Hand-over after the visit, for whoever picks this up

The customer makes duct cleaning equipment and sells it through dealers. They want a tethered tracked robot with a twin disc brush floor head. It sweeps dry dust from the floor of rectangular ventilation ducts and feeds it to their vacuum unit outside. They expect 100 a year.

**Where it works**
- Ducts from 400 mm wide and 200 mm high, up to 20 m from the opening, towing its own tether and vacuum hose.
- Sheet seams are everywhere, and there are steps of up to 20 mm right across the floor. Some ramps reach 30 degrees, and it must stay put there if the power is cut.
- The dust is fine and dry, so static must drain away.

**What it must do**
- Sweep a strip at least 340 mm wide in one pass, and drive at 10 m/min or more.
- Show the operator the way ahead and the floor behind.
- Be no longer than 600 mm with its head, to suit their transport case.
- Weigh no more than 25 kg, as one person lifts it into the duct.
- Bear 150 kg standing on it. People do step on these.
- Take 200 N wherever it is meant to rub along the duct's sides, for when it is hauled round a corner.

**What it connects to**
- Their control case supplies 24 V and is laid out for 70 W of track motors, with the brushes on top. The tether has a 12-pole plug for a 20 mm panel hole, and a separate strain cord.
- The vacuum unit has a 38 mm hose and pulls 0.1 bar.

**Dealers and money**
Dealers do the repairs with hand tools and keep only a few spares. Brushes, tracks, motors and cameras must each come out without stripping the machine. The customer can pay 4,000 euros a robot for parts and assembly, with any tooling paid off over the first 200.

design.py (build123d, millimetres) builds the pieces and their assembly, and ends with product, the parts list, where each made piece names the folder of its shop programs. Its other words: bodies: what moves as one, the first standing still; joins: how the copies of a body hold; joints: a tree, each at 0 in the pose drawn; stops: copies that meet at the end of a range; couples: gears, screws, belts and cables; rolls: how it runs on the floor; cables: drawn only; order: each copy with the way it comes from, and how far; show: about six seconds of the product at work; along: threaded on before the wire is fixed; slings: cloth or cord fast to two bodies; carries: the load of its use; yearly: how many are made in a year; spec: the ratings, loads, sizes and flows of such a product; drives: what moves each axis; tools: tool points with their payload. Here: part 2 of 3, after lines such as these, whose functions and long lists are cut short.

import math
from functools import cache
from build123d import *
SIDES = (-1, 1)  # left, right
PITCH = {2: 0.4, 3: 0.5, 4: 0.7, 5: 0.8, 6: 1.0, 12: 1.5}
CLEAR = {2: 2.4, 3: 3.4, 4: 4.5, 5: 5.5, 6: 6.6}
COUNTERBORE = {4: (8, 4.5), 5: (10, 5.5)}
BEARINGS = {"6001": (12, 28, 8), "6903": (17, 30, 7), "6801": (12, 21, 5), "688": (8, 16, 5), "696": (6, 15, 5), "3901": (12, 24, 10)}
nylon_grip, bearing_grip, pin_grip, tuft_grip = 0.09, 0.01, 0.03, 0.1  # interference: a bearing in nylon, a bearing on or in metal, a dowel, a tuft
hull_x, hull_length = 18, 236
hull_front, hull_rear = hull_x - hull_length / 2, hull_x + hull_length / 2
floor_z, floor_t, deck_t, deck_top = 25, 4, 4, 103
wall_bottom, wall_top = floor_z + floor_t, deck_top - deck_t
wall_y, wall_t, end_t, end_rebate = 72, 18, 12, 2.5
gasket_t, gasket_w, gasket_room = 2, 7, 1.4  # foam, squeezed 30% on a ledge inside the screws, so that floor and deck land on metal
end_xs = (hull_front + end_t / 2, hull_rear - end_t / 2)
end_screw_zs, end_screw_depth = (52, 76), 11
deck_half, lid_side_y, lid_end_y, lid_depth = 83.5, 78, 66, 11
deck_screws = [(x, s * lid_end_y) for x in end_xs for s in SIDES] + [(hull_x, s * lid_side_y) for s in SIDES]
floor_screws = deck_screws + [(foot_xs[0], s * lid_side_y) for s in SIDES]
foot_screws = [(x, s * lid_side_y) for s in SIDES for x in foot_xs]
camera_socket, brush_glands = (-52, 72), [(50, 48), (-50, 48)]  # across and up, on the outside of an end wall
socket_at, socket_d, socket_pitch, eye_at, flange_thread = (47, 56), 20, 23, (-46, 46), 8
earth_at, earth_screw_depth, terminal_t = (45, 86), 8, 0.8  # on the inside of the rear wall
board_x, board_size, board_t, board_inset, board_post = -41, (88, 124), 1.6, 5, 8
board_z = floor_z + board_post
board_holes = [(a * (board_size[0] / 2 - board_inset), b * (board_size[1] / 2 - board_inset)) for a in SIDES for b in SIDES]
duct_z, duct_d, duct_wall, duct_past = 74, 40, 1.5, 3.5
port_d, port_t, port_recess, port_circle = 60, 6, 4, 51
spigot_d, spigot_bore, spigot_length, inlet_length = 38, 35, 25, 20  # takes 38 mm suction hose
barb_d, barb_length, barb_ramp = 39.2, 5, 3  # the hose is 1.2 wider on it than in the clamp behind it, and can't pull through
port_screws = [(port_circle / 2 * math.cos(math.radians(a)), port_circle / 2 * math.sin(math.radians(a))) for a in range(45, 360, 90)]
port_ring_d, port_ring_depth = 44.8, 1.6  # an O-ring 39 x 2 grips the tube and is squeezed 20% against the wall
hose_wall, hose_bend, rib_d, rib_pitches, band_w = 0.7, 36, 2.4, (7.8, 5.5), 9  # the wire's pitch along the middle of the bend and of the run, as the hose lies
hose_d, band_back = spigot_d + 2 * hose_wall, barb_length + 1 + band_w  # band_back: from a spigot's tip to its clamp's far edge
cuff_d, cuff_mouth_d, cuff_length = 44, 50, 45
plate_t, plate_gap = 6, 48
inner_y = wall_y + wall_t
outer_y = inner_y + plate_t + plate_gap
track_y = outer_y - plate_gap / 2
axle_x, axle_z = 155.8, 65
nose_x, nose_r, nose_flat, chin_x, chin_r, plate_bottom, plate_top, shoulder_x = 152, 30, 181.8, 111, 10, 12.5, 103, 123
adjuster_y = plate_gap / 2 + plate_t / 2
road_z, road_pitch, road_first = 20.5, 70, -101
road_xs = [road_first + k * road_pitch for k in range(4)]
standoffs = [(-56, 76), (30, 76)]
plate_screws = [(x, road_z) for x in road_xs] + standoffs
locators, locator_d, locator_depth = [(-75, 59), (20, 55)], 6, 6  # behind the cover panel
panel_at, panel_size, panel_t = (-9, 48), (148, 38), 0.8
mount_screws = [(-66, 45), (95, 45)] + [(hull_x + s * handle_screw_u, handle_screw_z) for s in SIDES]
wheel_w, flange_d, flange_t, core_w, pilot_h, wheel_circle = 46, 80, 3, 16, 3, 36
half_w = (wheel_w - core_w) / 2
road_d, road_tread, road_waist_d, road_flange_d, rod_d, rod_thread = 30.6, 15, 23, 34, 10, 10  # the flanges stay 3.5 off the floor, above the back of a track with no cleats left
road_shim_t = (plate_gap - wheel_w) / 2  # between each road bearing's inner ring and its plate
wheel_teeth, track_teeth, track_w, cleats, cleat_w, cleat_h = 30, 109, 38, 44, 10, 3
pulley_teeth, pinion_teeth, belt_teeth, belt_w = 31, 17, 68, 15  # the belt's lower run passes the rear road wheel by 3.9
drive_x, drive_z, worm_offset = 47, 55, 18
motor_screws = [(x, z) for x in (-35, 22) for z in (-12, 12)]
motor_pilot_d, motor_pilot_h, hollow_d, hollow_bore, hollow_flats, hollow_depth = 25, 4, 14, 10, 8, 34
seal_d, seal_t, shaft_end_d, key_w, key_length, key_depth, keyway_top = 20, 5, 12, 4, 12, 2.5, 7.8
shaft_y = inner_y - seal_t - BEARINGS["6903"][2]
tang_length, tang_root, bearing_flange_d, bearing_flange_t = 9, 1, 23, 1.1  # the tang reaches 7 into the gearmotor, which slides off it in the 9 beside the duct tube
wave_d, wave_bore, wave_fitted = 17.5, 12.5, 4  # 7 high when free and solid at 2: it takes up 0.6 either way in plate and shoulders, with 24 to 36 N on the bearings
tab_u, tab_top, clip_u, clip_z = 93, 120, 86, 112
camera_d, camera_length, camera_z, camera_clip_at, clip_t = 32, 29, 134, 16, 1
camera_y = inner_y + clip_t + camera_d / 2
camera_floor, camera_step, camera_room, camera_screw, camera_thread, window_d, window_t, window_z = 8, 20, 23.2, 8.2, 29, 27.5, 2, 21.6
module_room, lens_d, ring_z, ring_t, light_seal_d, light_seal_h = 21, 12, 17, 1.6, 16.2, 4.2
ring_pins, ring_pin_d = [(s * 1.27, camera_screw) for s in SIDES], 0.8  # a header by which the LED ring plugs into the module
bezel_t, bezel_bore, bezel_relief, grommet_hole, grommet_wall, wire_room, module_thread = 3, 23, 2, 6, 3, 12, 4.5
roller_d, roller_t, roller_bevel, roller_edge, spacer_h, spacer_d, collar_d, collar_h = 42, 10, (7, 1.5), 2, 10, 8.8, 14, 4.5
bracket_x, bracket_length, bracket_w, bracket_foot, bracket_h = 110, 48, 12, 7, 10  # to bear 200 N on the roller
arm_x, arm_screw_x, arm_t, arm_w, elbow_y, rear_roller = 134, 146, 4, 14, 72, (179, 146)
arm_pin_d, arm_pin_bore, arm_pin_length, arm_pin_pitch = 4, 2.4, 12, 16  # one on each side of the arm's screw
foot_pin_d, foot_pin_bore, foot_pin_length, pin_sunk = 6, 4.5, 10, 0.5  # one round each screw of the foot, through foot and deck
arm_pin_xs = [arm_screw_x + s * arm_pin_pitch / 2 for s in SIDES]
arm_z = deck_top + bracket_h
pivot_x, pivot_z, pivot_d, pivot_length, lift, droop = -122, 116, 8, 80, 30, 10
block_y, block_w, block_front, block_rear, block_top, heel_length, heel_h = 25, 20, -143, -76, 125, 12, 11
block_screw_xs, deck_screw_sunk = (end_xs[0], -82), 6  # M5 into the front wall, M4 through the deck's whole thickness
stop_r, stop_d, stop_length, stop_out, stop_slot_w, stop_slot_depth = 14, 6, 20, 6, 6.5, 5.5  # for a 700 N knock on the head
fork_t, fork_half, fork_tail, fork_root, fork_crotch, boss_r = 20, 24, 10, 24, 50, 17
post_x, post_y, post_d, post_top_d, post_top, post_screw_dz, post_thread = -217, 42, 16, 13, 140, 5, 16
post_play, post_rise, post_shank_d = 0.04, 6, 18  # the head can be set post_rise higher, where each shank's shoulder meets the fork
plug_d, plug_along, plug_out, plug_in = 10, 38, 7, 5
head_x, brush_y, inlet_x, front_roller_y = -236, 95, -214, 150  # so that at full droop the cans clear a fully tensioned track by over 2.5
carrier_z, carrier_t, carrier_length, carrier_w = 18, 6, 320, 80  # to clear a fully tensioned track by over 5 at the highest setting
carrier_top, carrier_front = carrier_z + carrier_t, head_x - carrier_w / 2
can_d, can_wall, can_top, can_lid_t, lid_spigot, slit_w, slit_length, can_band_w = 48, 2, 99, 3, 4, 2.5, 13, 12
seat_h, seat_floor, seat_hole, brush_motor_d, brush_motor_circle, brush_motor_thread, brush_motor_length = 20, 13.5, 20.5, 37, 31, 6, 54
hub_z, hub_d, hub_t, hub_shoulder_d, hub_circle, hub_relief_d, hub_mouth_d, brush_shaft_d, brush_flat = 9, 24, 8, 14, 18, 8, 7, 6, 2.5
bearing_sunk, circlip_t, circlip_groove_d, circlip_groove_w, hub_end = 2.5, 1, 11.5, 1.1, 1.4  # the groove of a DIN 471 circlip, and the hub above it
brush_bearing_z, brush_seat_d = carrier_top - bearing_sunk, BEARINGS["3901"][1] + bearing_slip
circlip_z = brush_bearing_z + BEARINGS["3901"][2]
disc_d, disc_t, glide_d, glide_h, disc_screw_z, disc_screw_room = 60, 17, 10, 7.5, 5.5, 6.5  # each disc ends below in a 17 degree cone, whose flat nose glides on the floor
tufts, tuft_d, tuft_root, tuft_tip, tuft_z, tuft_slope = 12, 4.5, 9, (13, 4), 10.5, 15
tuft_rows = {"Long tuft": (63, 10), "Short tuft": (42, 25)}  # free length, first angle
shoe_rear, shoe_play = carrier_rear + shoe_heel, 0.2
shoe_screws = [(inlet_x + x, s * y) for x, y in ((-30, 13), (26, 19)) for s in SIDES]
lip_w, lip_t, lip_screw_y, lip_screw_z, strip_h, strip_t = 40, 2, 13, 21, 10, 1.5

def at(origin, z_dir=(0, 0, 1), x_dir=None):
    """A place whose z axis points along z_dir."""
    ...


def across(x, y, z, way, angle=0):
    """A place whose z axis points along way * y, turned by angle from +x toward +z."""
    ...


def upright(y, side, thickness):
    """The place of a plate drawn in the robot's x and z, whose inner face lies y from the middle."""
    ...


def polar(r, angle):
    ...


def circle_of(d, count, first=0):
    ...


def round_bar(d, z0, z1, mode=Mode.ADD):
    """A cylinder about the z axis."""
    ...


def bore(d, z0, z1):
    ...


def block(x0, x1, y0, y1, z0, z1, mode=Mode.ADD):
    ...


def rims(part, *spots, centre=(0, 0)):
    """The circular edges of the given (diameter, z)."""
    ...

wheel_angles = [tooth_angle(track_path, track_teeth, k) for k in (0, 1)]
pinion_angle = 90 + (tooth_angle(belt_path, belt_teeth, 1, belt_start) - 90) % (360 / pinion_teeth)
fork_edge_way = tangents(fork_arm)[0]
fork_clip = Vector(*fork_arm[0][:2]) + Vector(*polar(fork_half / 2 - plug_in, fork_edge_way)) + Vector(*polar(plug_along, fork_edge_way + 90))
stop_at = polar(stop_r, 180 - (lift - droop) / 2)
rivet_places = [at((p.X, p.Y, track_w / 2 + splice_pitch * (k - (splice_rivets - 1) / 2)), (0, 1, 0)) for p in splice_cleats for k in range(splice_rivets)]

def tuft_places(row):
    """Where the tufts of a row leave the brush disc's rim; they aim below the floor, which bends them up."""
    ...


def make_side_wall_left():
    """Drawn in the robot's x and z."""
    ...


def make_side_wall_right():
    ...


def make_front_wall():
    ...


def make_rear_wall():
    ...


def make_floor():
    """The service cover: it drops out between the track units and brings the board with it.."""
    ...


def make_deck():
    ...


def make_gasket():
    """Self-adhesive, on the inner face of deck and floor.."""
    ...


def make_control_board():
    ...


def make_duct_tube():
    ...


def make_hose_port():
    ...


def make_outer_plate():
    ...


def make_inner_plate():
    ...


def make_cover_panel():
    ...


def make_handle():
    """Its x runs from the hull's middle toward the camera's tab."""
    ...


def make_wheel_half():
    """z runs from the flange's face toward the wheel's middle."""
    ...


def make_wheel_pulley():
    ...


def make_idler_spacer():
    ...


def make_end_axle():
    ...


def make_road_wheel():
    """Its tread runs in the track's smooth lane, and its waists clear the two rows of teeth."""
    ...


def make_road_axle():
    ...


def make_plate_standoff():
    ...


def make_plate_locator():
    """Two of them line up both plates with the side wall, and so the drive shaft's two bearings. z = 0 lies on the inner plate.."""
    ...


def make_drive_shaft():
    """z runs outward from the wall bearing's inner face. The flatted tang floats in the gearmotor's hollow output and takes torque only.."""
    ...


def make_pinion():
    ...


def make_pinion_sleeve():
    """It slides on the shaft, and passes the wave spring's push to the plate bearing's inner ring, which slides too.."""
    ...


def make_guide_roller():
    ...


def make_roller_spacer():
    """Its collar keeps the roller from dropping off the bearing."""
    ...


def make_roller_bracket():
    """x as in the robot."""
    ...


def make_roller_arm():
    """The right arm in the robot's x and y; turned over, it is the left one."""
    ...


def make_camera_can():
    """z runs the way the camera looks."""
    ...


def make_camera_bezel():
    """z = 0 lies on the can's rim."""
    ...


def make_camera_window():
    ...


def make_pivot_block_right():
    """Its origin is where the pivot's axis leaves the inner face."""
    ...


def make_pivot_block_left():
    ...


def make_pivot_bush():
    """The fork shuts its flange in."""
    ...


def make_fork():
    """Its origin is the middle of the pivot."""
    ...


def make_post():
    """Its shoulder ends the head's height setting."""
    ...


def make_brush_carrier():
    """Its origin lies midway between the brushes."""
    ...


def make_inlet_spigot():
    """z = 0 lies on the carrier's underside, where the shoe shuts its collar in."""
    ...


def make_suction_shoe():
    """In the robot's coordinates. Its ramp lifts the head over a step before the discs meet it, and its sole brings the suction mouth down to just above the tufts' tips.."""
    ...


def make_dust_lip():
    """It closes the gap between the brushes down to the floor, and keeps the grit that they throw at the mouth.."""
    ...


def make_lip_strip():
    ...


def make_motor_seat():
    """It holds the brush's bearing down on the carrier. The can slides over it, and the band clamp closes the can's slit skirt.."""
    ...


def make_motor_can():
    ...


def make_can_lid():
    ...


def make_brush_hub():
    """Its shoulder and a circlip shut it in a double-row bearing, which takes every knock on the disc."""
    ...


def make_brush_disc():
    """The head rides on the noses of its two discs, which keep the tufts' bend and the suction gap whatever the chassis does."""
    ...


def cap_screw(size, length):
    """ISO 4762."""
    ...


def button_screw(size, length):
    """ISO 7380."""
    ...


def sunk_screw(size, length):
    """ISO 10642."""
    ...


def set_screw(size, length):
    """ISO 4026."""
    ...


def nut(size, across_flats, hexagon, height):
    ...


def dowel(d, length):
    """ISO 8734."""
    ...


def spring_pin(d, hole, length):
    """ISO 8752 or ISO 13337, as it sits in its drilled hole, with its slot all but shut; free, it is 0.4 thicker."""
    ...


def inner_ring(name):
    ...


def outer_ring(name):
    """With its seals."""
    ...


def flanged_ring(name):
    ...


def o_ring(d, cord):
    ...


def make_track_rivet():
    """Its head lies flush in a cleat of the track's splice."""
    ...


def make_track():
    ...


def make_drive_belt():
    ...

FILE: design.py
@cache
def make_track_gearmotor_left():
    """Worm gearmotor."""
    with BuildPart() as motor:
        block(-41, 28, -22, 22, -38, 0)
        fillet(motor.edges().filter_by(Axis.Z), 5)
        with Locations(at((-41, worm_offset, -22), (1, 0, 0))):
            Cylinder(15, 66, align=(Align.CENTER, Align.CENTER, Align.MIN))  # the worm's housing
            Cylinder(21, 75, align=(Align.CENTER, Align.CENTER, Align.MAX))  # the motor
            Cylinder(7, 78, align=(Align.CENTER, Align.CENTER, Align.MAX))
        round_bar(motor_pilot_d - 0.05, 0, motor_pilot_h)
        bore(hollow_d + 0.1, motor_pilot_h - hollow_depth - 0.1, motor_pilot_h)
        with Locations([(x, z, 0) for x, z in motor_screws]):
            Hole(4 / 2, 10)
    return motor.part


def make_track_gearmotor_right():
    with BuildPart() as motor:
        add(make_track_gearmotor_left())
        mirror(about=Plane.XY, mode=Mode.REPLACE)
    return motor.part


def make_hollow_shaft():
    """The worm wheel's hub, with two flats in its bore.."""
    with BuildPart() as shaft:
        round_bar(hollow_d, motor_pilot_h - hollow_depth, motor_pilot_h)
        with BuildSketch(Plane.XY.offset(motor_pilot_h)):
            Circle(hollow_bore / 2)
            Rectangle(hollow_bore, hollow_flats, mode=Mode.INTERSECT)
        extrude(amount=-hollow_depth, mode=Mode.SUBTRACT)
    return shaft.part


def d_shaft(d, inside, length, flat, flat_from):
    with BuildPart() as shaft:
        round_bar(d, -inside, length)
        chamfer(rims(shaft, (d, length)), 0.3)
        block(flat, d, -d, d, flat_from, length, Mode.SUBTRACT)
    return shaft.part


def make_brush_gearmotor():
    """z = 0 is the mounting face."""
    with BuildPart() as motor:
        round_bar(12, -3, 0)
        round_bar(brush_motor_d, 0, 24)
        round_bar(33, 24, brush_motor_length)
        bore(brush_shaft_d + 0.1, -3, 12)
        with Locations([at((x, y, 0), (0, 0, -1)) for x, y in circle_of(brush_motor_circle, 6)]):
            Hole(3 / 2, brush_motor_thread)
    return motor.part


def make_shaft_seal():
    """Lip seal 20 x 30 x 5.."""
    with BuildPart() as seal:
        round_bar(BEARINGS["6903"][1] + 0.1, 0, seal_t)
        bore(seal_d + 6, 0, 1.5)
        bore(seal_d, 0, seal_t)
    return seal.part


def make_wave_spring():
    with BuildPart() as spring:
        round_bar(wave_d, 0, wave_fitted)
        bore(wave_bore, 0, wave_fitted)
    return spring.part


def make_circlip():
    """DIN 471 12 x 1, as it sits in its groove.."""
    with BuildPart() as clip:
        with BuildSketch():
            with Locations((-0.35, 0)):
                Circle(circlip_groove_d / 2 + 1.75)
            with Locations([(circlip_groove_d / 2 + 1.3, s * 2.2) for s in SIDES]):
                Circle(1.7)
                Circle(0.85, mode=Mode.SUBTRACT)
            Circle(circlip_groove_d / 2, mode=Mode.SUBTRACT)
            Rectangle(circlip_groove_d, 1.2, align=(Align.MIN, Align.CENTER), mode=Mode.SUBTRACT)
        extrude(amount=circlip_t)
    return clip.part


def make_road_shim():
    """It bears on the inner ring only.."""
    with BuildPart() as shim:
        round_bar(rod_d, 0, road_shim_t)
        bore(BEARINGS["688"][0] + 0.1, 0, road_shim_t)
    return shim.part


def make_key():
    with BuildPart() as key:
        with BuildSketch():
            SlotOverall(key_length, key_w)
        extrude(amount=key_w)
    return key.part


def make_hose():
    """Wire-wound suction hose as it lies, from the carrier's top: it arches up under the fork and comes down to the hull's port."""
    reach, rise = hull_front - port_t - inlet_x, duct_z - carrier_top
    arch = 90 + 2 * math.degrees(math.atan2(inlet_length + hose_bend - rise, reach - spigot_length - hose_bend))
    with BuildPart() as hose:
        with BuildLine(Plane.XZ) as path:
            Line((0, 0), (0, inlet_length))
            bend = CenterArc((hose_bend, inlet_length), hose_bend, 180, -arch)
            run = TangentArc(bend @ 1, (reach - spigot_length, rise), tangent=bend % 1)
            Line(run @ 1, (reach, rise))
        with BuildSketch():
            Circle(hose_d / 2)
        sweep()
        barbs = [Pos(0, 0, inlet_length - barb_length / 2), at((reach - spigot_length + barb_length / 2, 0, rise), (1, 0, 0), (0, 1, 0))]
        with Locations(barbs):
            Cylinder(barb_d / 2 + hose_wall, barb_length + 2 * hose_wall)
        ribs = [inlet_length + rib_pitches[1] + rib_pitches[0] * k for k in range(round(bend.length / rib_pitches[0]) + 1)]
        wire = path.wire()
        on_barb, at_clamp = wire.length - spigot_length + barb_length / 2, wire.length - band_w - rib_d / 2
        ribs += [on_barb - rib_pitches[1] * k for k in range(1, round((on_barb - ribs[-1]) / rib_pitches[1]))] + [(on_barb + at_clamp) / 2, at_clamp]
        with Locations([Plane(wire @ (s / wire.length), (0, 1, 0), wire % (s / wire.length)) for s in ribs]):
            Torus(hose_d / 2 + 0.9, rib_d / 2)
        with BuildSketch():
            Circle(spigot_d / 2)
        sweep(path=wire, mode=Mode.SUBTRACT)
        with Locations(barbs):
            Cylinder(barb_d / 2, barb_length, mode=Mode.SUBTRACT)
    return hose.part


def make_hose_cuff():
    """The end of the vacuum unit's hose, which screws into its mouth.."""
    with BuildPart() as cuff:
        round_bar(cuff_d, 0, spigot_length)
        round_bar(cuff_mouth_d, spigot_length, cuff_length)
        bore(spigot_d, 0, cuff_length)
        bore(barb_d, spigot_length - barb_length, spigot_length)
        bore(cuff_d, spigot_length + 3, cuff_length)
        chamfer(rims(cuff, (cuff_mouth_d, spigot_length), (cuff_mouth_d, cuff_length)), 1)
    return cuff.part


@cache
def band_clamp(d, width=band_w):
    """Worm-drive clamp on a diameter d, its slotted screw on +x."""
    with BuildPart() as clamp:
        round_bar(d + 1.4, 0, width)
        with Locations((0, 0, width / 2)):
            with PolarLocations(d / 2, 12, 36, 84):  # the slots that the worm draws the band by
                Box(3, 1.3, width / 2, mode=Mode.SUBTRACT)
        block(d / 2, d / 2 + 4, -8, 8, 0, width)
        with Locations(at((d / 2 + 4.5, 0, width / 2), (0, 1, 0))):
            Cylinder(4, 16)
        with BuildSketch(Plane((d / 2 + 4.5, 8, width / 2), (1, 0, 0), (0, 1, 0))):
            RegularPolygon(3.3, 6, major_radius=False)
        extrude(amount=6)
        block(d / 2 + 0.5, d / 2 + 8.5, 12.5, 14, width / 2 - 0.6, width / 2 + 0.6, Mode.SUBTRACT)
        bore(d, 0, width)
    return clamp.part


@cache
def p_clip(d, t, width, hole_at, size):
    """DIN 3016 clip about the z axis; its legs lie together on -x and run toward -y."""
    with BuildPart() as clip:
        round_bar(d + 2 * t, -width / 2, width / 2)
        block(-d / 2 - t, -d / 2 + t, -hole_at - size - 1, 0, -width / 2, width / 2)
        bore(d, -width / 2, width / 2)
        with Locations(at((-d / 2, -hole_at, 0), (1, 0, 0))):
            Hole(CLEAR[size] / 2, 2 * t)
    return clip.part


def make_tuft(row):
    """Straight when free; drawn as the floor bends it, a long one by 8 mm."""
    length, (out, down) = tuft_rows[row][0], polar(1, tuft_slope)
    bent = (tuft_tip[1] / 2 - tuft_z + length * down) / out
    with BuildPart() as tuft:
        with BuildSketch(Plane.XY.offset(1)):
            Circle(tuft_d / 2)
        for u in (0.5, 1):
            with BuildSketch(Plane.XY.offset(u * length)):
                with Locations((0, bent * u ** 2 * (3 - u) / 2)):
                    Ellipse(*[(tuft_d + u * (tip - tuft_d)) / 2 for tip in tuft_tip])
        loft()
        round_bar(tuft_d + tuft_grip, -tuft_root, 1)
    return tuft.part


def make_inline_plug():
    with BuildPart() as plug:
        round_bar(plug_d, -16, 16)
        round_bar(plug_d + 2, 5, 13)
        round_bar(plug_d - 3, -21, 21)
        chamfer(rims(plug, (plug_d, -16), (plug_d, 16)), 1.2)
    return plug.part


def make_grommet():
    with BuildPart() as grommet:
        round_bar(grommet_hole + 3, -1.5, 0)
        round_bar(grommet_hole, 0, grommet_wall)
        round_bar(grommet_hole + 3, grommet_wall, grommet_wall + 1.5)
        bore(3, -1.5, grommet_wall + 1.5)
    return grommet.part


def make_gland():
    """M12 x 1.5.."""
    with BuildPart() as gland:
        with BuildSketch():
            RegularPolygon(7.5, 6, major_radius=False)
        extrude(amount=3.5)
        round_bar(12, -8, 5.5)
        round_bar(16.7, 5.5, 22)
        chamfer(rims(gland, (16.7, 22)), 2.3)
        bore(6.5, -8, 22)
    return gland.part


def make_camera_socket():
    """M8 panel socket in an M12 x 1.5 thread.."""
    with BuildPart() as socket:
        with BuildSketch():
            RegularPolygon(7.5, 6, major_radius=False)
        extrude(amount=3.5)
        round_bar(12, -8, 0)
        round_bar(10, 3.5, 10)
        bore(8, 3.5, 10)
    return socket.part


def make_camera_plug():
    """M8 cable plug, as it stands in its socket.."""
    with BuildPart() as plug:
        round_bar(8, 3.5, 10)
        round_bar(10, 10, 24)
        round_bar(6, 24, 30)
        chamfer(rims(plug, (10, 24)), 1.5)
    return plug.part


def make_earth_terminal():
    """Ring terminal."""
    with BuildPart() as terminal:
        round_bar(6.5, 0, terminal_t)
        block(-2, 2, -7, 0, 0, terminal_t)
        block(-2, 2, -13, -7, 0, 3.5)
        bore(3.2, 0, terminal_t)
    return terminal.part


def make_tether_socket():
    with BuildPart() as socket:
        with BuildSketch():
            RectangleRounded(30, 30, 3)
            with GridLocations(socket_pitch, socket_pitch, 2, 2):
                Circle(CLEAR[3] / 2, mode=Mode.SUBTRACT)
        extrude(amount=3)
        round_bar(socket_d - 0.3, -end_t - 2, 0)
        round_bar(22, 3, 17)
        bore(17, 8, 17)
        block(-1, 1, 7, 9, 8, 16)  # the plug's key
    return socket.part


def make_tether_eye():
    """Eye bolt M6.."""
    with BuildPart() as eye:
        round_bar(6, -11, 0)
        round_bar(15, 0, 5)
        with Locations(at((0, 0, 13.5), (1, 0, 0))):
            Torus(10, 3)
    return eye.part


def make_camera_module():
    """Sensor board with its lens, and a socket for the LED ring.."""
    with BuildPart() as module:
        round_bar(module_room - 0.3, 0, 1.6)
        round_bar(lens_d, 1.6, 12.5)
        bore(7, 11.5, 12.5)
        block(-2.5, 2.5, camera_screw - 1.2, camera_screw + 1.2, 1.6, 6.6)
        with Locations([(x, y, 6.6) for x, y in ring_pins]):
            Hole(ring_pin_d / 2, 5)
        with Locations([(s * camera_screw, 0, 1.6) for s in SIDES]):
            Hole(CLEAR[2] / 2)
    return module.part


def make_led_ring():
    with BuildPart() as ring:
        round_bar(camera_room - 0.2, 0, ring_t)
        bore(lens_d + 0.6, 0, ring_t)
        with Locations([(x, y, ring_t + 1) for x, y in circle_of(19.4, 8)]):
            Cylinder(1.5, 2)
        with Locations(ring_pins):
            round_bar(ring_pin_d, -6, 0)
    return ring.part


def make_light_seal():
    """Foam round the lens, drawn free. The window squeezes it to 3, so that it shuts out the LEDs and holds their ring on its shoulder.."""
    with BuildPart() as collar:
        round_bar(light_seal_d, 0, light_seal_h)
        bore(lens_d, 0, light_seal_h)
    return collar.part


def make_board_post():
    """Blind, so that the floor stays shut.."""
    with BuildPart() as post:
        round_bar(4.2, 0, board_post)
        round_bar(4.3, 0, 1)  # a hexagon head, pressed flush into the sheet
        bore(3, board_post / 2, board_post)
    return post.part


# Places
DOWN = (0, 0, -1)
front_wall = at((hull_front + end_t, 0, 0), (-1, 0, 0), (0, -1, 0))
rear_wall = at((hull_rear - end_t, 0, 0), (1, 0, 0), (0, 1, 0))
ports = [front_wall * Pos(0, duct_z, end_t), rear_wall * Pos(0, duct_z, end_t)]
glands = [front_wall * Pos(*spot, end_t) for spot in brush_glands]
camera_sockets = [wall * Pos(*camera_socket, end_t) for wall in (rear_wall, front_wall)]
earth = rear_wall * at((*earth_at, 0), DOWN, (-1, 0, 0))
shoe_back = at((shoe_rear, 0, 0), (1, 0, 0))
socket = rear_wall * Pos(*socket_at, end_t)
end_wheels = [(s, x, angle) for s in SIDES for x, angle in zip((axle_x, -axle_x), wheel_angles)]  # left rear, left front, right rear, right front
wheel_halves = [across(x, s * track_y + w * wheel_w / 2, axle_z, -w, angle + 60 * (w > 0)) for s, x, angle in end_wheels for w in (-s, s)]
road_wheels = [across(x, s * (track_y - wheel_w / 2), road_z, s) for s in SIDES for x in road_xs]
road_bearings = [wheel * Pos(0, 0, z) for wheel in road_wheels for z in (0, wheel_w - BEARINGS["688"][2])]
drive_line = lambda s, y: across(drive_x, s * y, drive_z, s, pinion_angle)
keyed = Rot(0, 0, -90)  # turns a drive shaft's keyseat to the pinion's keyway
tracks = [upright(track_y - track_w / 2, s, track_w) for s in SIDES]
cameras = [at((hull_x - s * (clip_u - camera_clip_at), s * camera_y, camera_z), (-s, 0, 0), (0, s, 0)) for s in SIDES]  # rear, front
rollers = [Pos(rear_roller[0], s * rear_roller[1], arm_z + arm_t) for s in SIDES] + [Pos(head_x, s * front_roller_y, carrier_top) for s in SIDES]
roller_top = spacer_h + BEARINGS["696"][2]
brushes = [Pos(head_x, s * brush_y, 0) for s in SIDES]
clip_screws = [Pos(pivot_x + fork_clip.X, s * fork_clip.Y, pivot_z + fork_t / 2) for s in SIDES]
inline_plugs = [at(screw.position + Vector(*polar(plug_in + plug_out, s * fork_edge_way), clip_t - plug_d / 2), (*polar(-s, s * (fork_edge_way + 90)), 0), DOWN)
                for s, screw in zip(SIDES, clip_screws)]

if __name__ == "__main__":
    inner_plate, outer_plate, panel, handle, track, belt = make_inner_plate(), make_outer_plate(), make_cover_panel(), make_handle(), make_track(), make_drive_belt()
    half, pulley, spacer, end_axle, road_wheel, road_axle, standoff = make_wheel_half(), make_wheel_pulley(), make_idler_spacer(), make_end_axle(), make_road_wheel(), make_road_axle(), make_plate_standoff()
    shaft, pinion, pinion_sleeve, seal, key = make_drive_shaft(), make_pinion(), make_pinion_sleeve(), make_shaft_seal(), make_key()
    gasket, port, gland, board_stud, grommet, plug = make_gasket(), make_hose_port(), make_gland(), make_board_post(), make_grommet(), make_inline_plug()
    roller, roller_spacer, bracket, arm = make_guide_roller(), make_roller_spacer(), make_roller_bracket(), make_roller_arm()
    camera_can, bezel, window, module, led_ring = make_camera_can(), make_camera_bezel(), make_camera_window(), make_camera_module(), make_led_ring()
    bush, post, seat, can, lid, hub, disc = make_pivot_bush(), make_post(), make_motor_seat(), make_motor_can(), make_can_lid(), make_brush_hub(), make_brush_disc()
    locator, plate_ring, light_seal, panel_socket, camera_plug = make_plate_locator(), flanged_ring("6801"), make_light_seal(), make_camera_socket(), make_camera_plug()
    brush_motor, long_tuft, short_tuft, duct_ring, window_ring = make_brush_gearmotor(), make_tuft("Long tuft"), make_tuft("Short tuft"), o_ring(39, 2), o_ring(23, 2)
    wave_spring, circlip, road_shim = make_wave_spring(), make_circlip(), make_road_shim()
    track_shaft, brush_shaft = make_hollow_shaft(), d_shaft(brush_shaft_d, 11.9, 21, brush_flat, 3.2)
    assembly = Compound(children=[
        across(0, -wall_y, 0, -1) * make_side_wall_left(),  # Side wall left-1
        across(0, wall_y, 0, -1) * make_side_wall_right(),  # Side wall right-1
        front_wall * make_front_wall(),  # Front wall-1
        rear_wall * make_rear_wall(),  # Rear wall-1
        *[across(x, s * (inner_y - COUNTERBORE[4][1]), z, s) * cap_screw(4, 20) for s in SIDES for x in end_xs for z in end_screw_zs],  # Wall screw
        Pos(0, 0, floor_z) * make_floor(),  # Floor-1
        Pos(0, 0, deck_top - deck_t) * make_deck(),  # Deck-1
        *[Pos(0, 0, z) * gasket for z in (wall_bottom, wall_top - gasket_t)],  # Gasket
        *[at((x, y, floor_z), DOWN) * button_screw(4, 12) for x, y in floor_screws],  # Floor screw
        *[Pos(x, y, deck_top) * cap_screw(4, 12) for x, y in deck_screws],  # Deck screw
        *[Pos(board_x + x, y, floor_z) * board_stud for x, y in board_holes],  # Board post
        Pos(board_x, 0, board_z) * make_control_board(),  # Control board-1
        *[Pos(board_x + x, y, board_z + board_t) * button_screw(3, 5) for x, y in board_holes],  # Board screw
        at((hull_front - duct_past, 0, duct_z), (1, 0, 0)) * make_duct_tube(),  # Duct tube-1
        *[place * port for place in ports],  # Hose port
        *[place * Pos(0, 0, port_ring_depth / 2) * duct_ring for place in ports],  # Duct O-ring
        *[place * Pos(x, y, port_t) * sunk_screw(3, 12) for place in ports for x, y in port_screws],  # Port screw
        Pos(end_xs[1], 0, duct_z + duct_d / 2 + 4) * set_screw(4, 4),  # Tube screw-1
        ports[1] * Pos(0, 0, port_t) * make_hose_cuff(),  # Hose cuff-1
        ports[1] * Pos(0, 0, port_t + spigot_length - band_back) * Rot(0, 0, -90) * band_clamp(cuff_d),  # Cuff clamp-1
        *[place * gland for place in glands],  # Gland
        *[place * panel_socket for place in camera_sockets],  # Camera socket
        *[place * camera_plug for place in camera_sockets],  # Camera plug
        earth * make_earth_terminal(),  # Earth terminal-1
        earth * Pos(0, 0, terminal_t) * button_screw(3, 8),  # Earth screw-1
        socket * make_tether_socket(),  # Tether socket-1
        *[socket * Pos(a * socket_pitch / 2, b * socket_pitch / 2, 3) * cap_screw(3, 10) for a in SIDES for b in SIDES],  # Socket screw
        rear_wall * Pos(*eye_at, end_t) * make_tether_eye(),  # Tether eye-1
        across(drive_x, -wall_y, drive_z, -1) * make_track_gearmotor_left(),  # Track gearmotor left-1
        across(drive_x, wall_y, drive_z, -1) * make_track_gearmotor_right(),  # Track gearmotor right-1
        drive_line(-1, wall_y) * keyed * track_shaft,  # Gearmotor shaft left-1
        drive_line(1, wall_y) * keyed * track_shaft,  # Gearmotor shaft right-1
        *[across(drive_x + x, s * (inner_y - COUNTERBORE[4][1]), drive_z + z, s) * cap_screw(4, 20) for s in SIDES for x, z in motor_screws],  # Gearmotor screw
        *[drive_line(s, shaft_y) * inner_ring("6903") for s in SIDES],  # Wall bearing inner
        *[drive_line(s, shaft_y) * outer_ring("6903") for s in SIDES],  # Wall bearing outer
        *[drive_line(s, inner_y - seal_t) * seal for s in SIDES],  # Shaft seal
        *[drive_line(s, shaft_y) * keyed * shaft for s in SIDES],  # Drive shaft
        *[drive_line(s, track_y) * at((shaft_end_d / 2 - key_depth, 0, 0), (1, 0, 0), (0, 0, 1)) * key for s in SIDES],  # Key
        *[drive_line(s, track_y - core_w / 2) * pinion for s in SIDES],  # Pinion
        *[drive_line(s, track_y + core_w / 2) * wave_spring for s in SIDES],  # Wave spring
        *[drive_line(s, track_y + core_w / 2 + wave_fitted) * pinion_sleeve for s in SIDES],  # Pinion sleeve
        *[drive_line(s, outer_y - bearing_flange_t) * inner_ring("6801") for s in SIDES],  # Plate bearing inner
        *[drive_line(s, outer_y - bearing_flange_t) * plate_ring for s in SIDES],  # Plate bearing outer
        *[upright(track_y - belt_w / 2, s, belt_w) * belt for s in SIDES],  # Drive belt
        *[place * track for place in tracks],  # Track
        *[place * spot * make_track_rivet() for place in tracks for spot in rivet_places],  # Track rivet
        *[upright(inner_y, s, plate_t) * inner_plate for s in SIDES],  # Inner plate
        *[upright(outer_y, s, plate_t) * outer_plate for s in SIDES],  # Outer plate
        *[upright(outer_y + plate_t, s, panel_t) * panel for s in SIDES],  # Cover panel
        *[across(x, s * (inner_y + plate_t), z, s) * cap_screw(5, 20) for s in SIDES for x, z in mount_screws],  # Mount screw
        *[across(x, s * (inner_y + plate_t), z, s) * standoff for s in SIDES for x, z in standoffs],  # Plate standoff
        *[across(x, s * (inner_y + plate_t), z, s) * locator for s in SIDES for x, z in locators],  # Plate locator
        *[across(x, s * inner_y, z, -s) * button_screw(4, 14) for s in SIDES for x, z in plate_screws],  # Inner plate screw
        *[across(x, s * (outer_y + plate_t), z, s) * button_screw(4, 14) for s in SIDES for x, z in plate_screws],  # Outer plate screw
        *[place * half for place in wheel_halves],  # Wheel half
        *[place * at((x, y, 0), DOWN) * sunk_screw(4, 25) for place in wheel_halves for x, y in circle_of(wheel_circle, 3)],  # Wheel screw
        *[place * Pos(0, 0, flange_t) * inner_ring("6001") for place in wheel_halves],  # Wheel bearing inner
        *[place * Pos(0, 0, flange_t) * outer_ring("6001") for place in wheel_halves],  # Wheel bearing outer
        *[place * Pos(0, 0, half_w) * pulley for place in wheel_halves[::4]],  # Wheel pulley
        *[place * Pos(0, 0, half_w) * spacer for place in wheel_halves[2::4]],  # Idler spacer
        *[across(x, s * track_y, axle_z, s) * end_axle for s, x, _ in end_wheels],  # End axle
        *[at((x / axle_x * nose_flat, s * (track_y + w * adjuster_y), axle_z), (x / axle_x, 0, 0)) * button_screw(3, 50) for s, x, _ in end_wheels for w in SIDES],  # Adjuster screw
        *[place * road_wheel for place in road_wheels],  # Road wheel
        *[place * Pos(0, 0, (wheel_w - plate_gap) / 2) * road_axle for place in road_wheels],  # Road axle
        *[place * inner_ring("688") for place in road_bearings],  # Road bearing inner
        *[place * outer_ring("688") for place in road_bearings],  # Road bearing outer
        *[place * Pos(0, 0, z) * road_shim for z in (-road_shim_t, wheel_w) for place in road_wheels],  # Road shim
        *[at((hull_x, s * (inner_y - plate_t), 0), (0, s, 0), (-s, 0, 0)) * handle for s in SIDES],  # Handle

        *[place * camera_can for place in cameras],  # Camera can
        *[place * Pos(0, 0, camera_floor) * module for place in cameras],  # Camera module
        *[place * Pos(s * camera_screw, 0, camera_floor + 1.6) * cap_screw(2, 5) for place in cameras for s in SIDES],  # Module screw
        *[place * Pos(0, 0, ring_z) * led_ring for place in cameras],  # LED ring
        *[place * Pos(0, 0, (ring_z + ring_t + window_z - light_seal_h) / 2) * light_seal for place in cameras],  # Light seal
        *[place * Pos(0, 0, (camera_step + window_z) / 2) * window_ring for place in cameras],  # Window O-ring
        *[place * Pos(0, 0, window_z) * window for place in cameras],  # Camera window
        *[place * Pos(0, 0, camera_length) * bezel for place in cameras],  # Camera bezel
        *[place * at((0, 0, camera_clip_at), DOWN) * p_clip(camera_d, clip_t, 9, camera_z - clip_z, 4) for place in cameras],  # Camera clip
        *[across(hull_x - s * clip_u, s * (inner_y - plate_t), clip_z, -s) * button_screw(4, 14) for s in SIDES],  # Camera screw
        *[across(hull_x - s * clip_u, s * (inner_y + 2 * clip_t), clip_z, s) * nut(4, 7, 3.2, 5) for s in SIDES],  # Camera nut
        *[place * grommet for place in cameras + [brush * Pos(0, 0, can_top - can_lid_t) for brush in brushes]],  # Grommet
        *[Pos(0, s * lid_side_y, deck_top) * bracket for s in SIDES],  # Roller bracket
        *[Pos(x, y, wall_top + pin_sunk) * spring_pin(foot_pin_d, foot_pin_bore, foot_pin_length) for x, y in foot_screws],  # Bracket pin
        *[Pos(x, y, deck_top + bracket_foot) * button_screw(4, 20) for x, y in foot_screws],  # Bracket screw
        *[at((0, 0, arm_z + arm_t * (s < 0)), (0, 0, s)) * arm for s in SIDES],  # Roller arm
        *[at((x, s * lid_side_y, arm_z + arm_t - pin_sunk), DOWN) * spring_pin(arm_pin_d, arm_pin_bore, arm_pin_length) for s in SIDES for x in arm_pin_xs],  # Arm pin
        *[Pos(arm_screw_x, s * lid_side_y, arm_z + arm_t) * button_screw(6, 16) for s in SIDES],  # Arm screw
        *[place * roller_spacer for place in rollers],  # Roller spacer
        *[place * Pos(0, 0, roller_top - roller_t) * roller for place in rollers],  # Guide roller
        *[place * Pos(0, 0, spacer_h) * inner_ring("696") for place in rollers],  # Roller bearing inner
        *[place * Pos(0, 0, spacer_h) * outer_ring("696") for place in rollers],  # Roller bearing outer
        *[place * Pos(0, 0, roller_top) * button_screw(6, 30) for place in rollers[:2]],  # Rear roller screw
        *[place * at((0, 0, -arm_t), DOWN) * nut(6, 10, 5.2, 7) for place in rollers[:2]],  # Rear roller nut
        *[place * Pos(0, 0, roller_top) * button_screw(6, 25) for place in rollers[2:]],  # Front roller screw
        *[place * at((0, 0, -carrier_t), DOWN) * nut(6, 10, 3, 3) for place in rollers[2:]],  # Front roller nut
        Pos(pivot_x, -block_y, pivot_z) * make_pivot_block_left(),  # Pivot block left-1
        Pos(pivot_x, block_y, pivot_z) * make_pivot_block_right(),  # Pivot block right-1
        *[Pos(block_screw_xs[0], s * (block_y + block_w / 2), block_top - COUNTERBORE[5][1]) * cap_screw(5, 30) for s in SIDES],  # Long block screw
        *[Pos(block_screw_xs[1], s * (block_y + block_w / 2), block_top - deck_screw_sunk) * cap_screw(4, 20) for s in SIDES],  # Short block screw
        *[across(pivot_x, s * block_y, pivot_z, s) * bush for s in SIDES],  # Pivot bush
        *[across(pivot_x + stop_at[0], s * (block_y - stop_out), pivot_z + stop_at[1], s) * dowel(stop_d, stop_length) for s in SIDES],  # Stop pin
        across(pivot_x, -pivot_length / 2, pivot_z, 1) * dowel(pivot_d, pivot_length),  # Pivot pin-1
        Pos(pivot_x, 0, pivot_z) * make_fork(),  # Fork-1
        *[Pos(post_x, s * post_y, carrier_top) * post for s in SIDES],  # Post
        *[across(post_x, s * (post_y + (post_d - post_play) / 2 + 8), pivot_z + z, s) * set_screw(5, 8) for s in SIDES for z in (-post_screw_dz, post_screw_dz)],  # Post set screw
        *[at((post_x, s * post_y, carrier_z), DOWN) * sunk_screw(6, 20) for s in SIDES],  # Post screw
        *[place * plug for place in inline_plugs],  # Inline plug
        *[place * p_clip(plug_d, clip_t, 8, plug_in + plug_out, 3) for place in inline_plugs],  # Plug clip
        *[place * Pos(0, 0, 2 * clip_t) * button_screw(3, 8) for place in clip_screws],  # Clip screw
        Pos(head_x, 0, carrier_z) * make_brush_carrier(),  # Brush carrier-1
        Pos(inlet_x, 0, carrier_z) * make_inlet_spigot(),  # Inlet spigot-1
        Pos(0, 0, 0) * make_suction_shoe(),  # Suction shoe-1
        *[Pos(x, y, carrier_top) * sunk_screw(4, 14) for x, y in shoe_screws],  # Shoe screw
        shoe_back * make_dust_lip(),  # Dust lip-1
        shoe_back * Pos(0, 0, lip_t) * make_lip_strip(),  # Lip strip-1
        *[shoe_back * Pos(s * lip_screw_y, lip_screw_z, lip_t + strip_t) * button_screw(3, 10) for s in SIDES],  # Lip screw
        Pos(inlet_x, 0, carrier_top) * make_hose(),  # Hose-1
        ports[0] * Pos(0, 0, port_t) * Rot(0, 0, 50) * band_clamp(hose_d),  # Hose clamp-1
        Pos(inlet_x, 0, carrier_top + inlet_length - band_back) * Rot(0, 0, 180) * band_clamp(hose_d),  # Hose clamp-2
        *[place * Pos(0, 0, carrier_top) * seat for place in brushes],  # Motor seat
        *[place * Pos(0, 0, brush_bearing_z) * inner_ring("3901") for place in brushes],  # Brush bearing inner
        *[place * Pos(0, 0, brush_bearing_z) * outer_ring("3901") for place in brushes],  # Brush bearing outer
        *[place * Pos(0, 0, carrier_top + seat_floor) * brush_motor for place in brushes],  # Brush gearmotor
        *[place * at((0, 0, carrier_top + seat_floor), DOWN) * brush_shaft for place in brushes],  # Brush motor shaft
        *[place * at((x, y, carrier_z), DOWN) * sunk_screw(3, 25) for place in brushes for x, y in circle_of(brush_motor_circle, 3)],  # Brush motor screw
        *[place * Pos(0, 0, carrier_top) * can for place in brushes],  # Motor can
        *[place * Pos(0, 0, can_top - can_lid_t) * lid for place in brushes],  # Can lid
        *[place * Pos(0, 0, carrier_top + 1.5) * Rot(0, 0, 190) * band_clamp(can_d, can_band_w) for place in brushes],  # Can clamp
        *[place * Pos(0, 0, hub_z) * hub for place in brushes],  # Brush hub
        *[place * Pos(0, 0, circlip_z) * circlip for place in brushes],  # Hub circlip
        *[place * disc for place in brushes],  # Brush disc
        *[place * at((x, y, disc_screw_z), DOWN) * button_screw(3, 10) for place in brushes for x, y in circle_of(hub_circle, 3, 60)],  # Disc screw
        *[place * spot * long_tuft for place in brushes for spot in tuft_places("Long tuft")],  # Long tuft
        *[place * spot * short_tuft for place in brushes for spot in tuft_places("Short tuft")],  # Short tuft
    ])


# The product
def copies(piece, count, first=1):
    return [f"{piece}-{n}" for n in range(first, first + count)]


def share(piece, count, k):
    """The k-th lot of count copies of a piece."""
    return copies(piece, count, k * count + 1)


def made(name, material, finish):
    return {name: {"folder": name.lower().replace(" ", "_"), "material": material, "finish": finish}}


def bought(what, *names, **more):
    return {name: {"bought": what, **more} for name in names}


def holes(size, spots, z0, z1):
    return [{"male": False, "d": size, "pitch": PITCH[size], "from": [x, y, z0], "to": [x, y, z1]} for x, y in spots]


def bright(what, *names):
    return bought(what, *names, finish="stainless steel")


def put(pieces, way=(0, 0, 1), travel=40):
    return {"put": [pieces] if isinstance(pieces, str) else list(pieces), "from": list(way), "travel": travel}


def rings(name, n):
    return [f"{name} bearing inner-{n}", f"{name} bearing outer-{n}"]


def axis_of(place, sign=1):
    return [round(sign * v, 6) for v in Plane(place).z_dir]


ALU, STAINLESS, NYLON = "aluminium 6061-T6", "stainless steel 303", "PA6"
BLUE, GREY, BLACK, CREAM, BRISTLE = "#2870cd paint", "#6a6c70 paint", "#232326 anodised", "#e4dfc4 plastic", "#161618 plastic"
SIDE_NAMES = ("left", "right")
track_motors = [f"self-locking worm gear motor 24 V 35 W, 40:1, 90 rpm, hollow output, {hand} hand" for hand in SIDE_NAMES]
track_name = "track belt HTD 872-8M-38, corded, with a toothless 16 mm middle lane, 44 vulcanised cleats and a riveted splice"
brush_motor_name = "gear motor 37 mm, 24 V 10 W, 15:1, 300 rpm"
pieces = {
    **made("Side wall left", ALU, "aluminium"), **made("Side wall right", ALU, "aluminium"), **made("Front wall", ALU, "aluminium"), **made("Rear wall", ALU, "aluminium"),
    **made("Floor", "mild steel S235", "black paint"), **made("Deck", "mild steel S235", GREY), **made("Gasket", "foam", "black foam"),
    **made("Control board", "FR4", "green plastic"), **made("Duct tube", "aluminium 6063-T6", "aluminium"), **made("Hose port", ALU, "aluminium"),
    **made("Inner plate", "mild steel S235", BLUE), **made("Outer plate", "mild steel S235", BLUE), **made("Handle", ALU, BLUE), **made("Cover panel", "aluminium 5052-H32", BLACK),
    **made("Wheel half", NYLON, CREAM), **made("Wheel pulley", ALU, "aluminium"), **made("Idler spacer", ALU, "aluminium"), **made("End axle", STAINLESS, "stainless steel"),
    **made("Road wheel", NYLON, CREAM), **made("Road axle", STAINLESS, "stainless steel"), **made("Plate standoff", STAINLESS, "stainless steel"),
    **made("Drive shaft", STAINLESS, "stainless steel"), **made("Pinion", "aluminium 7075-T6", "aluminium"), **made("Pinion sleeve", ALU, "aluminium"),
    **made("Guide roller", NYLON, CREAM), **made("Roller spacer", STAINLESS, "stainless steel"), **made("Roller bracket", "aluminium 7075-T6", BLACK), **made("Roller arm", "stainless steel 420", "stainless steel"),
    **made("Camera can", ALU, BLACK), **made("Camera bezel", ALU, BLACK), **made("Camera window", "acrylic", "clear"),
    **made("Pivot block left", ALU, BLACK), **made("Pivot block right", ALU, BLACK), **made("Pivot bush", "acetal (POM)", "white plastic"),
    **made("Fork", ALU, BLACK), **made("Post", "aluminium 7075-T6", BLACK), **made("Brush carrier", ALU, "aluminium"),
    **made("Motor seat", ALU, "aluminium"), **made("Motor can", ALU, "aluminium"), **made("Can lid", ALU, "aluminium"),
    **made("Brush hub", ALU, "aluminium"), **made("Brush disc", "acetal (POM), conductive", BRISTLE), **made("Plate locator", STAINLESS, "stainless steel"),
    **made("Inlet spigot", ALU, "aluminium"), **made("Suction shoe", "acetal (POM), conductive", BRISTLE), **made("Dust lip", "rubber NBR", "black rubber"), **made("Lip strip", "stainless steel 304", "stainless steel"),
    **bought("ISO4762 M4x20", "Wall screw", "Gearmotor screw"), **bought("ISO4762 M5x20", "Mount screw"), **bright("ISO4762 M3x10", "Socket screw"),
    **bought("ISO4762 M2x5", "Module screw"),
    **bought("button head screw M3 x 50, fully threaded, with locking patch", "Adjuster screw", material="stainless steel", finish="stainless steel", grams=2.6,
             threads=[{"male": True, "d": 3, "pitch": PITCH[3], "from": [0, 0, 0], "to": [0, 0, -50]}]),
    **bought("ISO4762 M5x30", "Long block screw"), **bought("ISO4762 M4x20", "Short block screw"),
    **bright("ISO7380 M4x12", "Floor screw"), **bright("ISO4762 M4x12", "Deck screw"), **bought("ISO7380 M6x16", "Arm screw"),
    **bright("ISO7380 M4x14", "Inner plate screw", "Outer plate screw", "Camera screw"), **bright("ISO7380 M4x20", "Bracket screw"),
    **bought("ISO7380 M3x5", "Board screw"), **bright("ISO7380 M3x8", "Clip screw", "Earth screw"), **bright("ISO7380 M3x10", "Lip screw"),
    **bought("ISO7380 M6x30", "Rear roller screw"), **bought("ISO7380 M6x25", "Front roller screw"),
    **bought("ISO10642 M3x12", "Port screw"), **bright("ISO10642 M4x25", "Wheel screw"), **bought("ISO10642 M6x20", "Post screw"),
    **bought("ISO10642 M3x25", "Brush motor screw"), **bright("ISO7380 M3x10", "Disc screw"), **bought("ISO10642 M4x14", "Shoe screw"),
    **bright("ISO4026 M5x8", "Post set screw"), **bright("ISO4026 M4x4", "Tube screw"),
    **bought("ISO10511 M4", "Camera nut"), **bought("ISO7040 M6", "Rear roller nut"), **bought("ISO4035 M6", "Front roller nut"),
    **bought("hardened dowel pin ISO 8734 8 x 80", "Pivot pin", material="stainless steel 420", finish="stainless steel", grams=31),
    **bought("hardened dowel pin ISO 8734 6 x 20", "Stop pin", material="stainless steel 420", finish="stainless steel", grams=4.3),
    **bought("blind self-clinching standoff M3 x 8", "Board post", material="steel", finish="zinc steel", grams=0.7, threads=holes(3, [(0, 0)], board_post, board_post / 2)),
    **bought("GLAND M12", "Gland"), **bought("ORING 39x2", "Duct O-ring"), **bought("ORING 23x2", "Window O-ring"),
    **{f"{name} bearing {ring}": {"bought": f"BEARING {size}"} for ring in ("inner", "outer")
       for name, size in (("Wheel", "6001"), ("Road", "688"), ("Wall", "6903"), ("Roller", "696"))},
    **{f"{name} bearing {ring}": {"bought": what, "material": "steel", "finish": "steel", "grams": grams}
       for name, what, masses in (("Plate", "flanged ball bearing F6801-2RS, 12 x 21 x 5", (2.2, 4.8)), ("Brush", "double-row angular contact ball bearing 3901-2RS, 12 x 24 x 10", (6, 11)))
       for ring, grams in zip(("inner", "outer"), masses)},
    **bought(track_motors[0], "Track gearmotor left", material="steel", finish="zinc steel", grams=1060, threads=holes(4, motor_screws, 0, -10)),
    **bought(track_motors[1], "Track gearmotor right", material="steel", finish="zinc steel", grams=1060, threads=holes(4, motor_screws, 0, 10)),
    **bought(track_motors[0], "Gearmotor shaft left", material="steel", finish="steel", grams=22),
    **bought(track_motors[1], "Gearmotor shaft right", material="steel", finish="steel", grams=22),
    **bought(brush_motor_name, "Brush gearmotor", material="steel", finish="zinc steel", grams=240, threads=holes(3, circle_of(brush_motor_circle, 6), 0, brush_motor_thread)),
    **bought(brush_motor_name, "Brush motor shaft", material="steel", finish="steel", grams=8),
    **bought(track_name, "Track", material="rubber", finish="black rubber", grams=240), **bought(track_name, "Track rivet", material="aluminium", finish="aluminium", grams=0.1),
    **bought("timing belt HTD 340-5M-15", "Drive belt", material="rubber", finish="black rubber", grams=21),
    **bought("lip seal 20 x 30 x 5 NBR", "Shaft seal", material="rubber NBR", finish="black rubber", grams=4),
    **bought("multi-turn wave spring with shim ends, 12.5 x 17.5, free height 7, 10 N/mm", "Wave spring", material="stainless spring steel 301", finish="stainless steel", grams=1.5),
    **bought("circlip DIN 471 12 x 1", "Hub circlip", material="stainless spring steel 301", finish="stainless steel", grams=0.5, flexible=True),
    **bought("shim ring 8 x 10 x 1", "Road shim", material="stainless steel", finish="stainless steel", grams=0.2),
    **bought("spring pin ISO 8752 4 x 12", "Arm pin", material="stainless spring steel 301", finish="stainless steel", grams=0.7),
    **bought("light spring pin ISO 13337 6 x 10", "Bracket pin", material="stainless spring steel 301", finish="stainless steel", grams=0.9),
    **bought("parallel key DIN 6885 A 4 x 4 x 12", "Key", material="steel", finish="steel", grams=1.4),
    **bought("antistatic wire-wound PU suction hose, 38 mm bore, 0.7 wall, 13 mm pitch, 245 long stretched, compressible 4:1", "Hose", material="TPU", finish="#c9a08c plastic", grams=60, flexible=True),
    **bought("conductive screw-on hose cuff, 38 mm", "Hose cuff", material="rubber EPDM", finish="black rubber", grams=26),
    **bought("worm-drive hose clamp 35-50", "Cuff clamp", material="stainless steel", finish="stainless steel", grams=19),
    **bought("worm-drive hose clamp 32-50", "Hose clamp", material="stainless steel", finish="stainless steel", grams=18),
    **bought("worm-drive hose clamp 40-60, 12 wide", "Can clamp", material="stainless steel", finish="stainless steel", grams=26),
    **bought("P-clip DIN 3016, 32 mm", "Camera clip", material="stainless steel", finish="stainless steel", grams=10),
    **bought("P-clip, 10 mm, nylon", "Plug clip", material="PA6", finish="black plastic", grams=1),
    **bought("inline connector, 2 poles, keyed, IP67, 24 V 5 A", "Inline plug", material="PA6", finish="black plastic", grams=8),
    **bought("grommet 3 x 6 x 3", "Grommet", material="rubber", finish="black rubber", grams=0.3),
    **bought("panel socket M8, 4 poles, keyed, IP67, with pigtail and ZH plug", "Camera socket", material="brass", finish="nickel", grams=12,
             threads=[{"male": True, "d": 12, "pitch": PITCH[12], "from": [0, 0, 0], "to": [0, 0, -8]}, {"male": False, "d": 8, "pitch": 1, "from": [0, 0, 10], "to": [0, 0, 3.5]}]),
    **bought("cable plug M8, 4 poles, keyed, IP67", "Camera plug", material="PA6", finish="black plastic", grams=6,
             threads=[{"male": True, "d": 8, "pitch": 1, "from": [0, 0, 10], "to": [0, 0, 3.5]}]),
    **bought("ring terminal M3, 1.5 mm2", "Earth terminal", material="copper", finish="tin", grams=0.6),
    **bought("foam light seal for a 12 mm lens", "Light seal", material="foam", finish="black foam", grams=0.1),
    **bought("flange socket WS20, 12 poles of 5 A, keyed, with gasket", "Tether socket", material="brass", finish="nickel", grams=38),
    **bought("eye bolt M6", "Tether eye", material="stainless steel", finish="stainless steel", grams=22,
             threads=[{"male": True, "d": 6, "pitch": 1, "from": [0, 0, 0], "to": [0, 0, -11]}]),
    **bought("colour camera module 12 V 0.8 W with lens", "Camera module", material="FR4", finish="black plastic", grams=6),
    **bought("LED ring light 12 V 1 W, metal core, with a 2-pin header", "LED ring", material="aluminium", finish="white plastic", grams=2),
    **bought("conductive nylon bristle tuft 4.5 x 72, folded on a wire staple", "Long tuft", material="PA6", finish=BRISTLE, grams=0.9),
    **bought("conductive nylon bristle tuft 4.5 x 51, folded on a wire staple", "Short tuft", material="PA6", finish=BRISTLE, grams=0.6),
}
pieces["Camera can"]["threads"] = [{"male": False, "d": camera_thread, "pitch": 1, "from": [0, 0, camera_length], "to": [0, 0, camera_step + 2.5]}]
pieces["Camera bezel"]["threads"] = [{"male": True, "d": camera_thread, "pitch": 1, "from": [0, 0, -bezel_relief], "to": [0, 0, window_z + window_t - camera_length]}]

bodies = {"frame": ["Side wall left-1"],
          "head": ["Fork-1", "Pivot pin-1", "Brush carrier-1", "Inlet spigot-1", "Suction shoe-1", "Dust lip-1", "Lip strip-1", "Hose-1", "Hose clamp-2",
                   *copies("Shoe screw", 4), *copies("Post set screw", 4), *copies("Brush motor screw", 6),
                   *[name for piece in ("Grommet", "Roller spacer", "Roller bearing inner") for name in share(piece, 2, 1)],
                   *[name for piece in ("Post", "Post screw", "Inline plug", "Plug clip", "Clip screw", "Motor seat", "Brush bearing outer", "Brush gearmotor", "Motor can", "Can lid", "Can clamp",
                                        "Front roller screw", "Front roller nut", "Lip screw") for name in copies(piece, 2)]]}
# The head floats: on a flat floor it rests on its discs' noses with 10 to 14 N each, 10 degrees above its lower stop, and droops as a seam or a hand lifts the chassis.
# The noses stay on the floor with a 5 mm seam under either front road wheel, and on top of a 22 mm step until the first road wheel is up.
# What is under 7 high lifts the head by the discs' cones, and a step of up to 23 by the shoe's ramp, with 50 N of push at a friction of 0.3.
# The hose's outer wall is 3.4 times as long as its inner wall in the bend; between the spigots it needs about 127 at the lower stop, 145 as drawn and 178 at the upper stop, and has 200.
joints = [{"name": "head lift", "type": "hinge", "on": "frame", "moves": "head", "at": [pivot_x, 0, pivot_z], "axis": [0, 1, 0], "range": [-droop, lift], "holds_by": "load", "lifted": True}]
# The end axles slide in their slots to tension belt and track, each held by two adjusters, and the posts slide up in the fork to tip the brushes forward as the tufts wear; both stand fixed as set here
# A short L-key reaches each inner front adjuster in the 28 mm behind the motor can.
# Screws without a lock nut or patch go in with threadlocker, which also shuts the tapped holes that pass through the hull; the walls' joints take sealant
# Each bearing in nylon is shut in between a shoulder and a collar or shim ring, and both kinds of dowel between the pivot blocks and the fork, so none can walk out.
joins = [["Pivot pin-1", "Fork-1", "press"], ["Gasket-1", "Floor-1", "glue"], ["Gasket-2", "Deck-1", "glue"],
         *[[name, "Floor-1", "press"] for name in copies("Board post", 4)],  # clinched
         ["Hose-1", "Hose port-1", "press"], ["Hose-1", "Inlet spigot-1", "press"], ["Hose cuff-1", "Hose port-2", "press"],  # pushed over the barbs by hand, and held by the clamps
         ["Hose clamp-1", "Hose-1", "clamp"], ["Hose clamp-2", "Hose-1", "clamp"], ["Cuff clamp-1", "Hose cuff-1", "clamp"]]
couples, drives = [], []


def hinge(name, moving, origin, axis, on="frame"):
    bodies[name] = moving
    joints.append({"name": name, "type": "hinge", "on": on, "moves": name, "at": list(origin), "axis": list(axis)})


for k, (s, side) in enumerate(zip(SIDES, SIDE_NAMES)):
    n, forward = k + 1, (0, -1, 0)
    for e, (wheel, core, x) in enumerate(((f"{side} track", f"Wheel pulley-{n}", axle_x), (f"{side} idler", f"Idler spacer-{n}", -axle_x))):
        w = 2 * k + e
        hinge(wheel, [core, *share("Wheel half", 2, w), *share("Wheel bearing outer", 2, w), *share("Wheel screw", 6, w)], (x, s * track_y, axle_z), forward)
        for b in (2 * w + 1, 2 * w + 2):
            joins += [[f"Wheel bearing outer-{b}", f"Wheel half-{b}", "press"], [f"Wheel bearing inner-{b}", f"End axle-{w + 1}", "press"]]
    couples.append({"follows": f"{side} idler", "drive": f"{side} track", "between": [f"Wheel half-{4 * k + 3}", f"Wheel half-{4 * k + 1}"], "belt": f"Track-{n}"})
    for e, x in enumerate(road_xs):
        w = 4 * k + e
        hinge(f"{side} road wheel {e + 1}", [f"Road wheel-{w + 1}", *share("Road bearing outer", 2, w)], (x, s * track_y, road_z), forward)
        leader, half_n = (f"{side} idler", 4 * k + 4) if e == 1 else (f"{side} track", 4 * k + 2)
        couples.append({"follows": f"{side} road wheel {e + 1}", "drive": leader, "between": [f"Road wheel-{w + 1}", f"Wheel half-{half_n}"], "belt": f"Track-{n}"})
        for b in (2 * w + 1, 2 * w + 2):
            joins += [[f"Road bearing outer-{b}", f"Road wheel-{w + 1}", "press"], [f"Road bearing inner-{b}", f"Road axle-{w + 1}", "press"]]
    hinge(f"{side} motor", [f"Gearmotor shaft {side}-1", *[f"{piece}-{n}" for piece in ("Drive shaft", "Key", "Pinion", "Wave spring", "Pinion sleeve", "Wall bearing inner", "Plate bearing inner")]],
          (drive_x, s * track_y, drive_z), forward)
    couples.append({"follows": f"{side} motor", "drive": f"{side} track", "between": [f"Pinion-{n}", f"Wheel pulley-{n}"], "belt": f"Drive belt-{n}"})
    hinge(f"{side} brush", [f"Brush motor shaft-{n}", f"Brush hub-{n}", f"Hub circlip-{n}", f"Brush bearing inner-{n}", f"Brush disc-{n}", *share("Disc screw", 3, k), *[t for row in tuft_rows for t in share(row, tufts, k)]],
          (head_x, s * brush_y, carrier_z), (0, 0, s), "head")
    for r, end, on in ((k, "rear", "frame"), (k + 2, "front", "head")):
        hinge(f"{side} {end} roller", [f"Guide roller-{r + 1}", f"Roller bearing outer-{r + 1}"], rollers[r].position + Vector(0, 0, spacer_h), (0, 0, 1), on)
        joins.append([f"Roller bearing outer-{r + 1}", f"Guide roller-{r + 1}", "press"])
    joins += [[f"Brush bearing inner-{n}", f"Brush hub-{n}", "press"], [f"Shaft seal-{n}", f"Side wall {side}-1", "press"], [f"Wall bearing inner-{n}", f"Drive shaft-{n}", "press"],
              [f"Plate bearing outer-{n}", f"Outer plate-{n}", "press"], [f"Cover panel-{n}", f"Outer plate-{n}", "glue"],
              [f"Pivot bush-{n}", f"Pivot block {side}-1", "press"], [f"Stop pin-{n}", f"Pivot block {side}-1", "press"],
              [f"Can lid-{n}", f"Motor can-{n}", "glue"], [f"Motor can-{n}", f"Motor seat-{n}", "clamp"], [f"Can clamp-{n}", f"Motor can-{n}", "clamp"],
              [f"Camera clip-{n}", f"Camera can-{n}", "clamp"], [f"Plug clip-{n}", f"Inline plug-{n}", "clamp"],
              [f"Grommet-{n}", f"Camera can-{n}", "snap"], [f"Grommet-{n + 2}", f"Can lid-{n}", "snap"], [f"Hub circlip-{n}", f"Brush hub-{n}", "snap"],
              *[[pin, held, "press"] for pin in share("Bracket pin", 2, k) for held in (f"Roller bracket-{n}", "Deck-1")],
              *[[pin, held, "press"] for pin in share("Arm pin", 2, k) for held in (f"Roller bracket-{n}", f"Roller arm-{n}")],
              *[[t, f"Brush disc-{n}", "press"] for row in tuft_rows for t in share(row, tufts, k)]]
    # Tracks: 35 W at 3600 rpm, 40:1 at 45%, then 31:17, is 3 N m at 49 rpm: 12 m/min and 157 N in all. A 30 degree slope asks 106 N with the head's drag, and a grip of 0.85, as in a clean duct.
    # Each worm has one start and a lead angle of 2.9 degrees, so it locks itself and holds the robot on that slope without power.
    # Brushes: 10 W at 4500 rpm, 15:1 at 80%, is 0.25 N m at 300 rpm; the tufts' drag asks less than half of that, and the disc's nose 0.02.
    drives += [{"joint": f"{side} track", "by": [f"Track gearmotor {side}-1", f"Gearmotor shaft {side}-1"], "rated": 3, "peak": 6, "speed": 296},
               {"joint": f"{side} brush", "by": [f"Brush gearmotor-{n}", f"Brush motor shaft-{n}"], "rated": 0.25, "peak": 0.45, "speed": 1800}]


def side_wall_steps(k):
    """The wall bearing is pressed onto its shaft by the inner ring, slides into the wall with it, and is shut in by the seal."""
    s, side, n = SIDES[k], SIDE_NAMES[k], k + 1
    out, back = (0, s, 0), (0, -s, 0)
    return [put(f"Side wall {side}-1"), *group(f"{side} drive shaft", [put(f"Drive shaft-{n}"), put(rings("Wall", n), back)], out), put(f"Shaft seal-{n}", out, 70),
            put([f"Track gearmotor {side}-1", f"Gearmotor shaft {side}-1"], back), put(share("Gearmotor screw", 4, k), out)]


def end_wheel_steps(w):
    s, a, b = SIDES[w // 2], 2 * w + 1, 2 * w + 2
    out, back = (0, s, 0), (0, -s, 0)
    return [put(f"Wheel half-{a}"), put(rings("Wheel", a), out), put(f"End axle-{w + 1}", out), put(f"{('Wheel pulley', 'Idler spacer')[w % 2]}-{w // 2 + 1}", out, 50),
            put(share("Wheel screw", 3, a - 1), back), {"group": f"wheel half {b}", "steps": [put(f"Wheel half-{b}"), put(rings("Wheel", b), back)]},
            put(f"@wheel half {b}", out), put(share("Wheel screw", 3, b - 1), out)]


def road_wheel_steps(w):
    s = SIDES[w // 4]
    return [put(f"Road wheel-{w + 1}"), put(rings("Road", 2 * w + 1), (0, -s, 0)), put(f"Road axle-{w + 1}", (0, s, 0), 60), put(rings("Road", 2 * w + 2), (0, s, 0)),
            put(f"Road shim-{w + 1}", (0, -s, 0))]


def group(name, steps, way=(0, 0, 1), travel=70):
    return [{"group": name, "steps": steps}, put("@" + name, way, travel)]


def camera_steps(k):
    n, look = k + 1, axis_of(cameras[k])
    return [put(f"Camera can-{n}"), put(f"Grommet-{n}", axis_of(cameras[k], -1)), put(f"Camera module-{n}", look), put(share("Module screw", 2, k), look),
            *[put(f"{piece}-{n}", look) for piece in ("LED ring", "Light seal", "Window O-ring", "Camera window", "Camera bezel", "Camera clip")]]
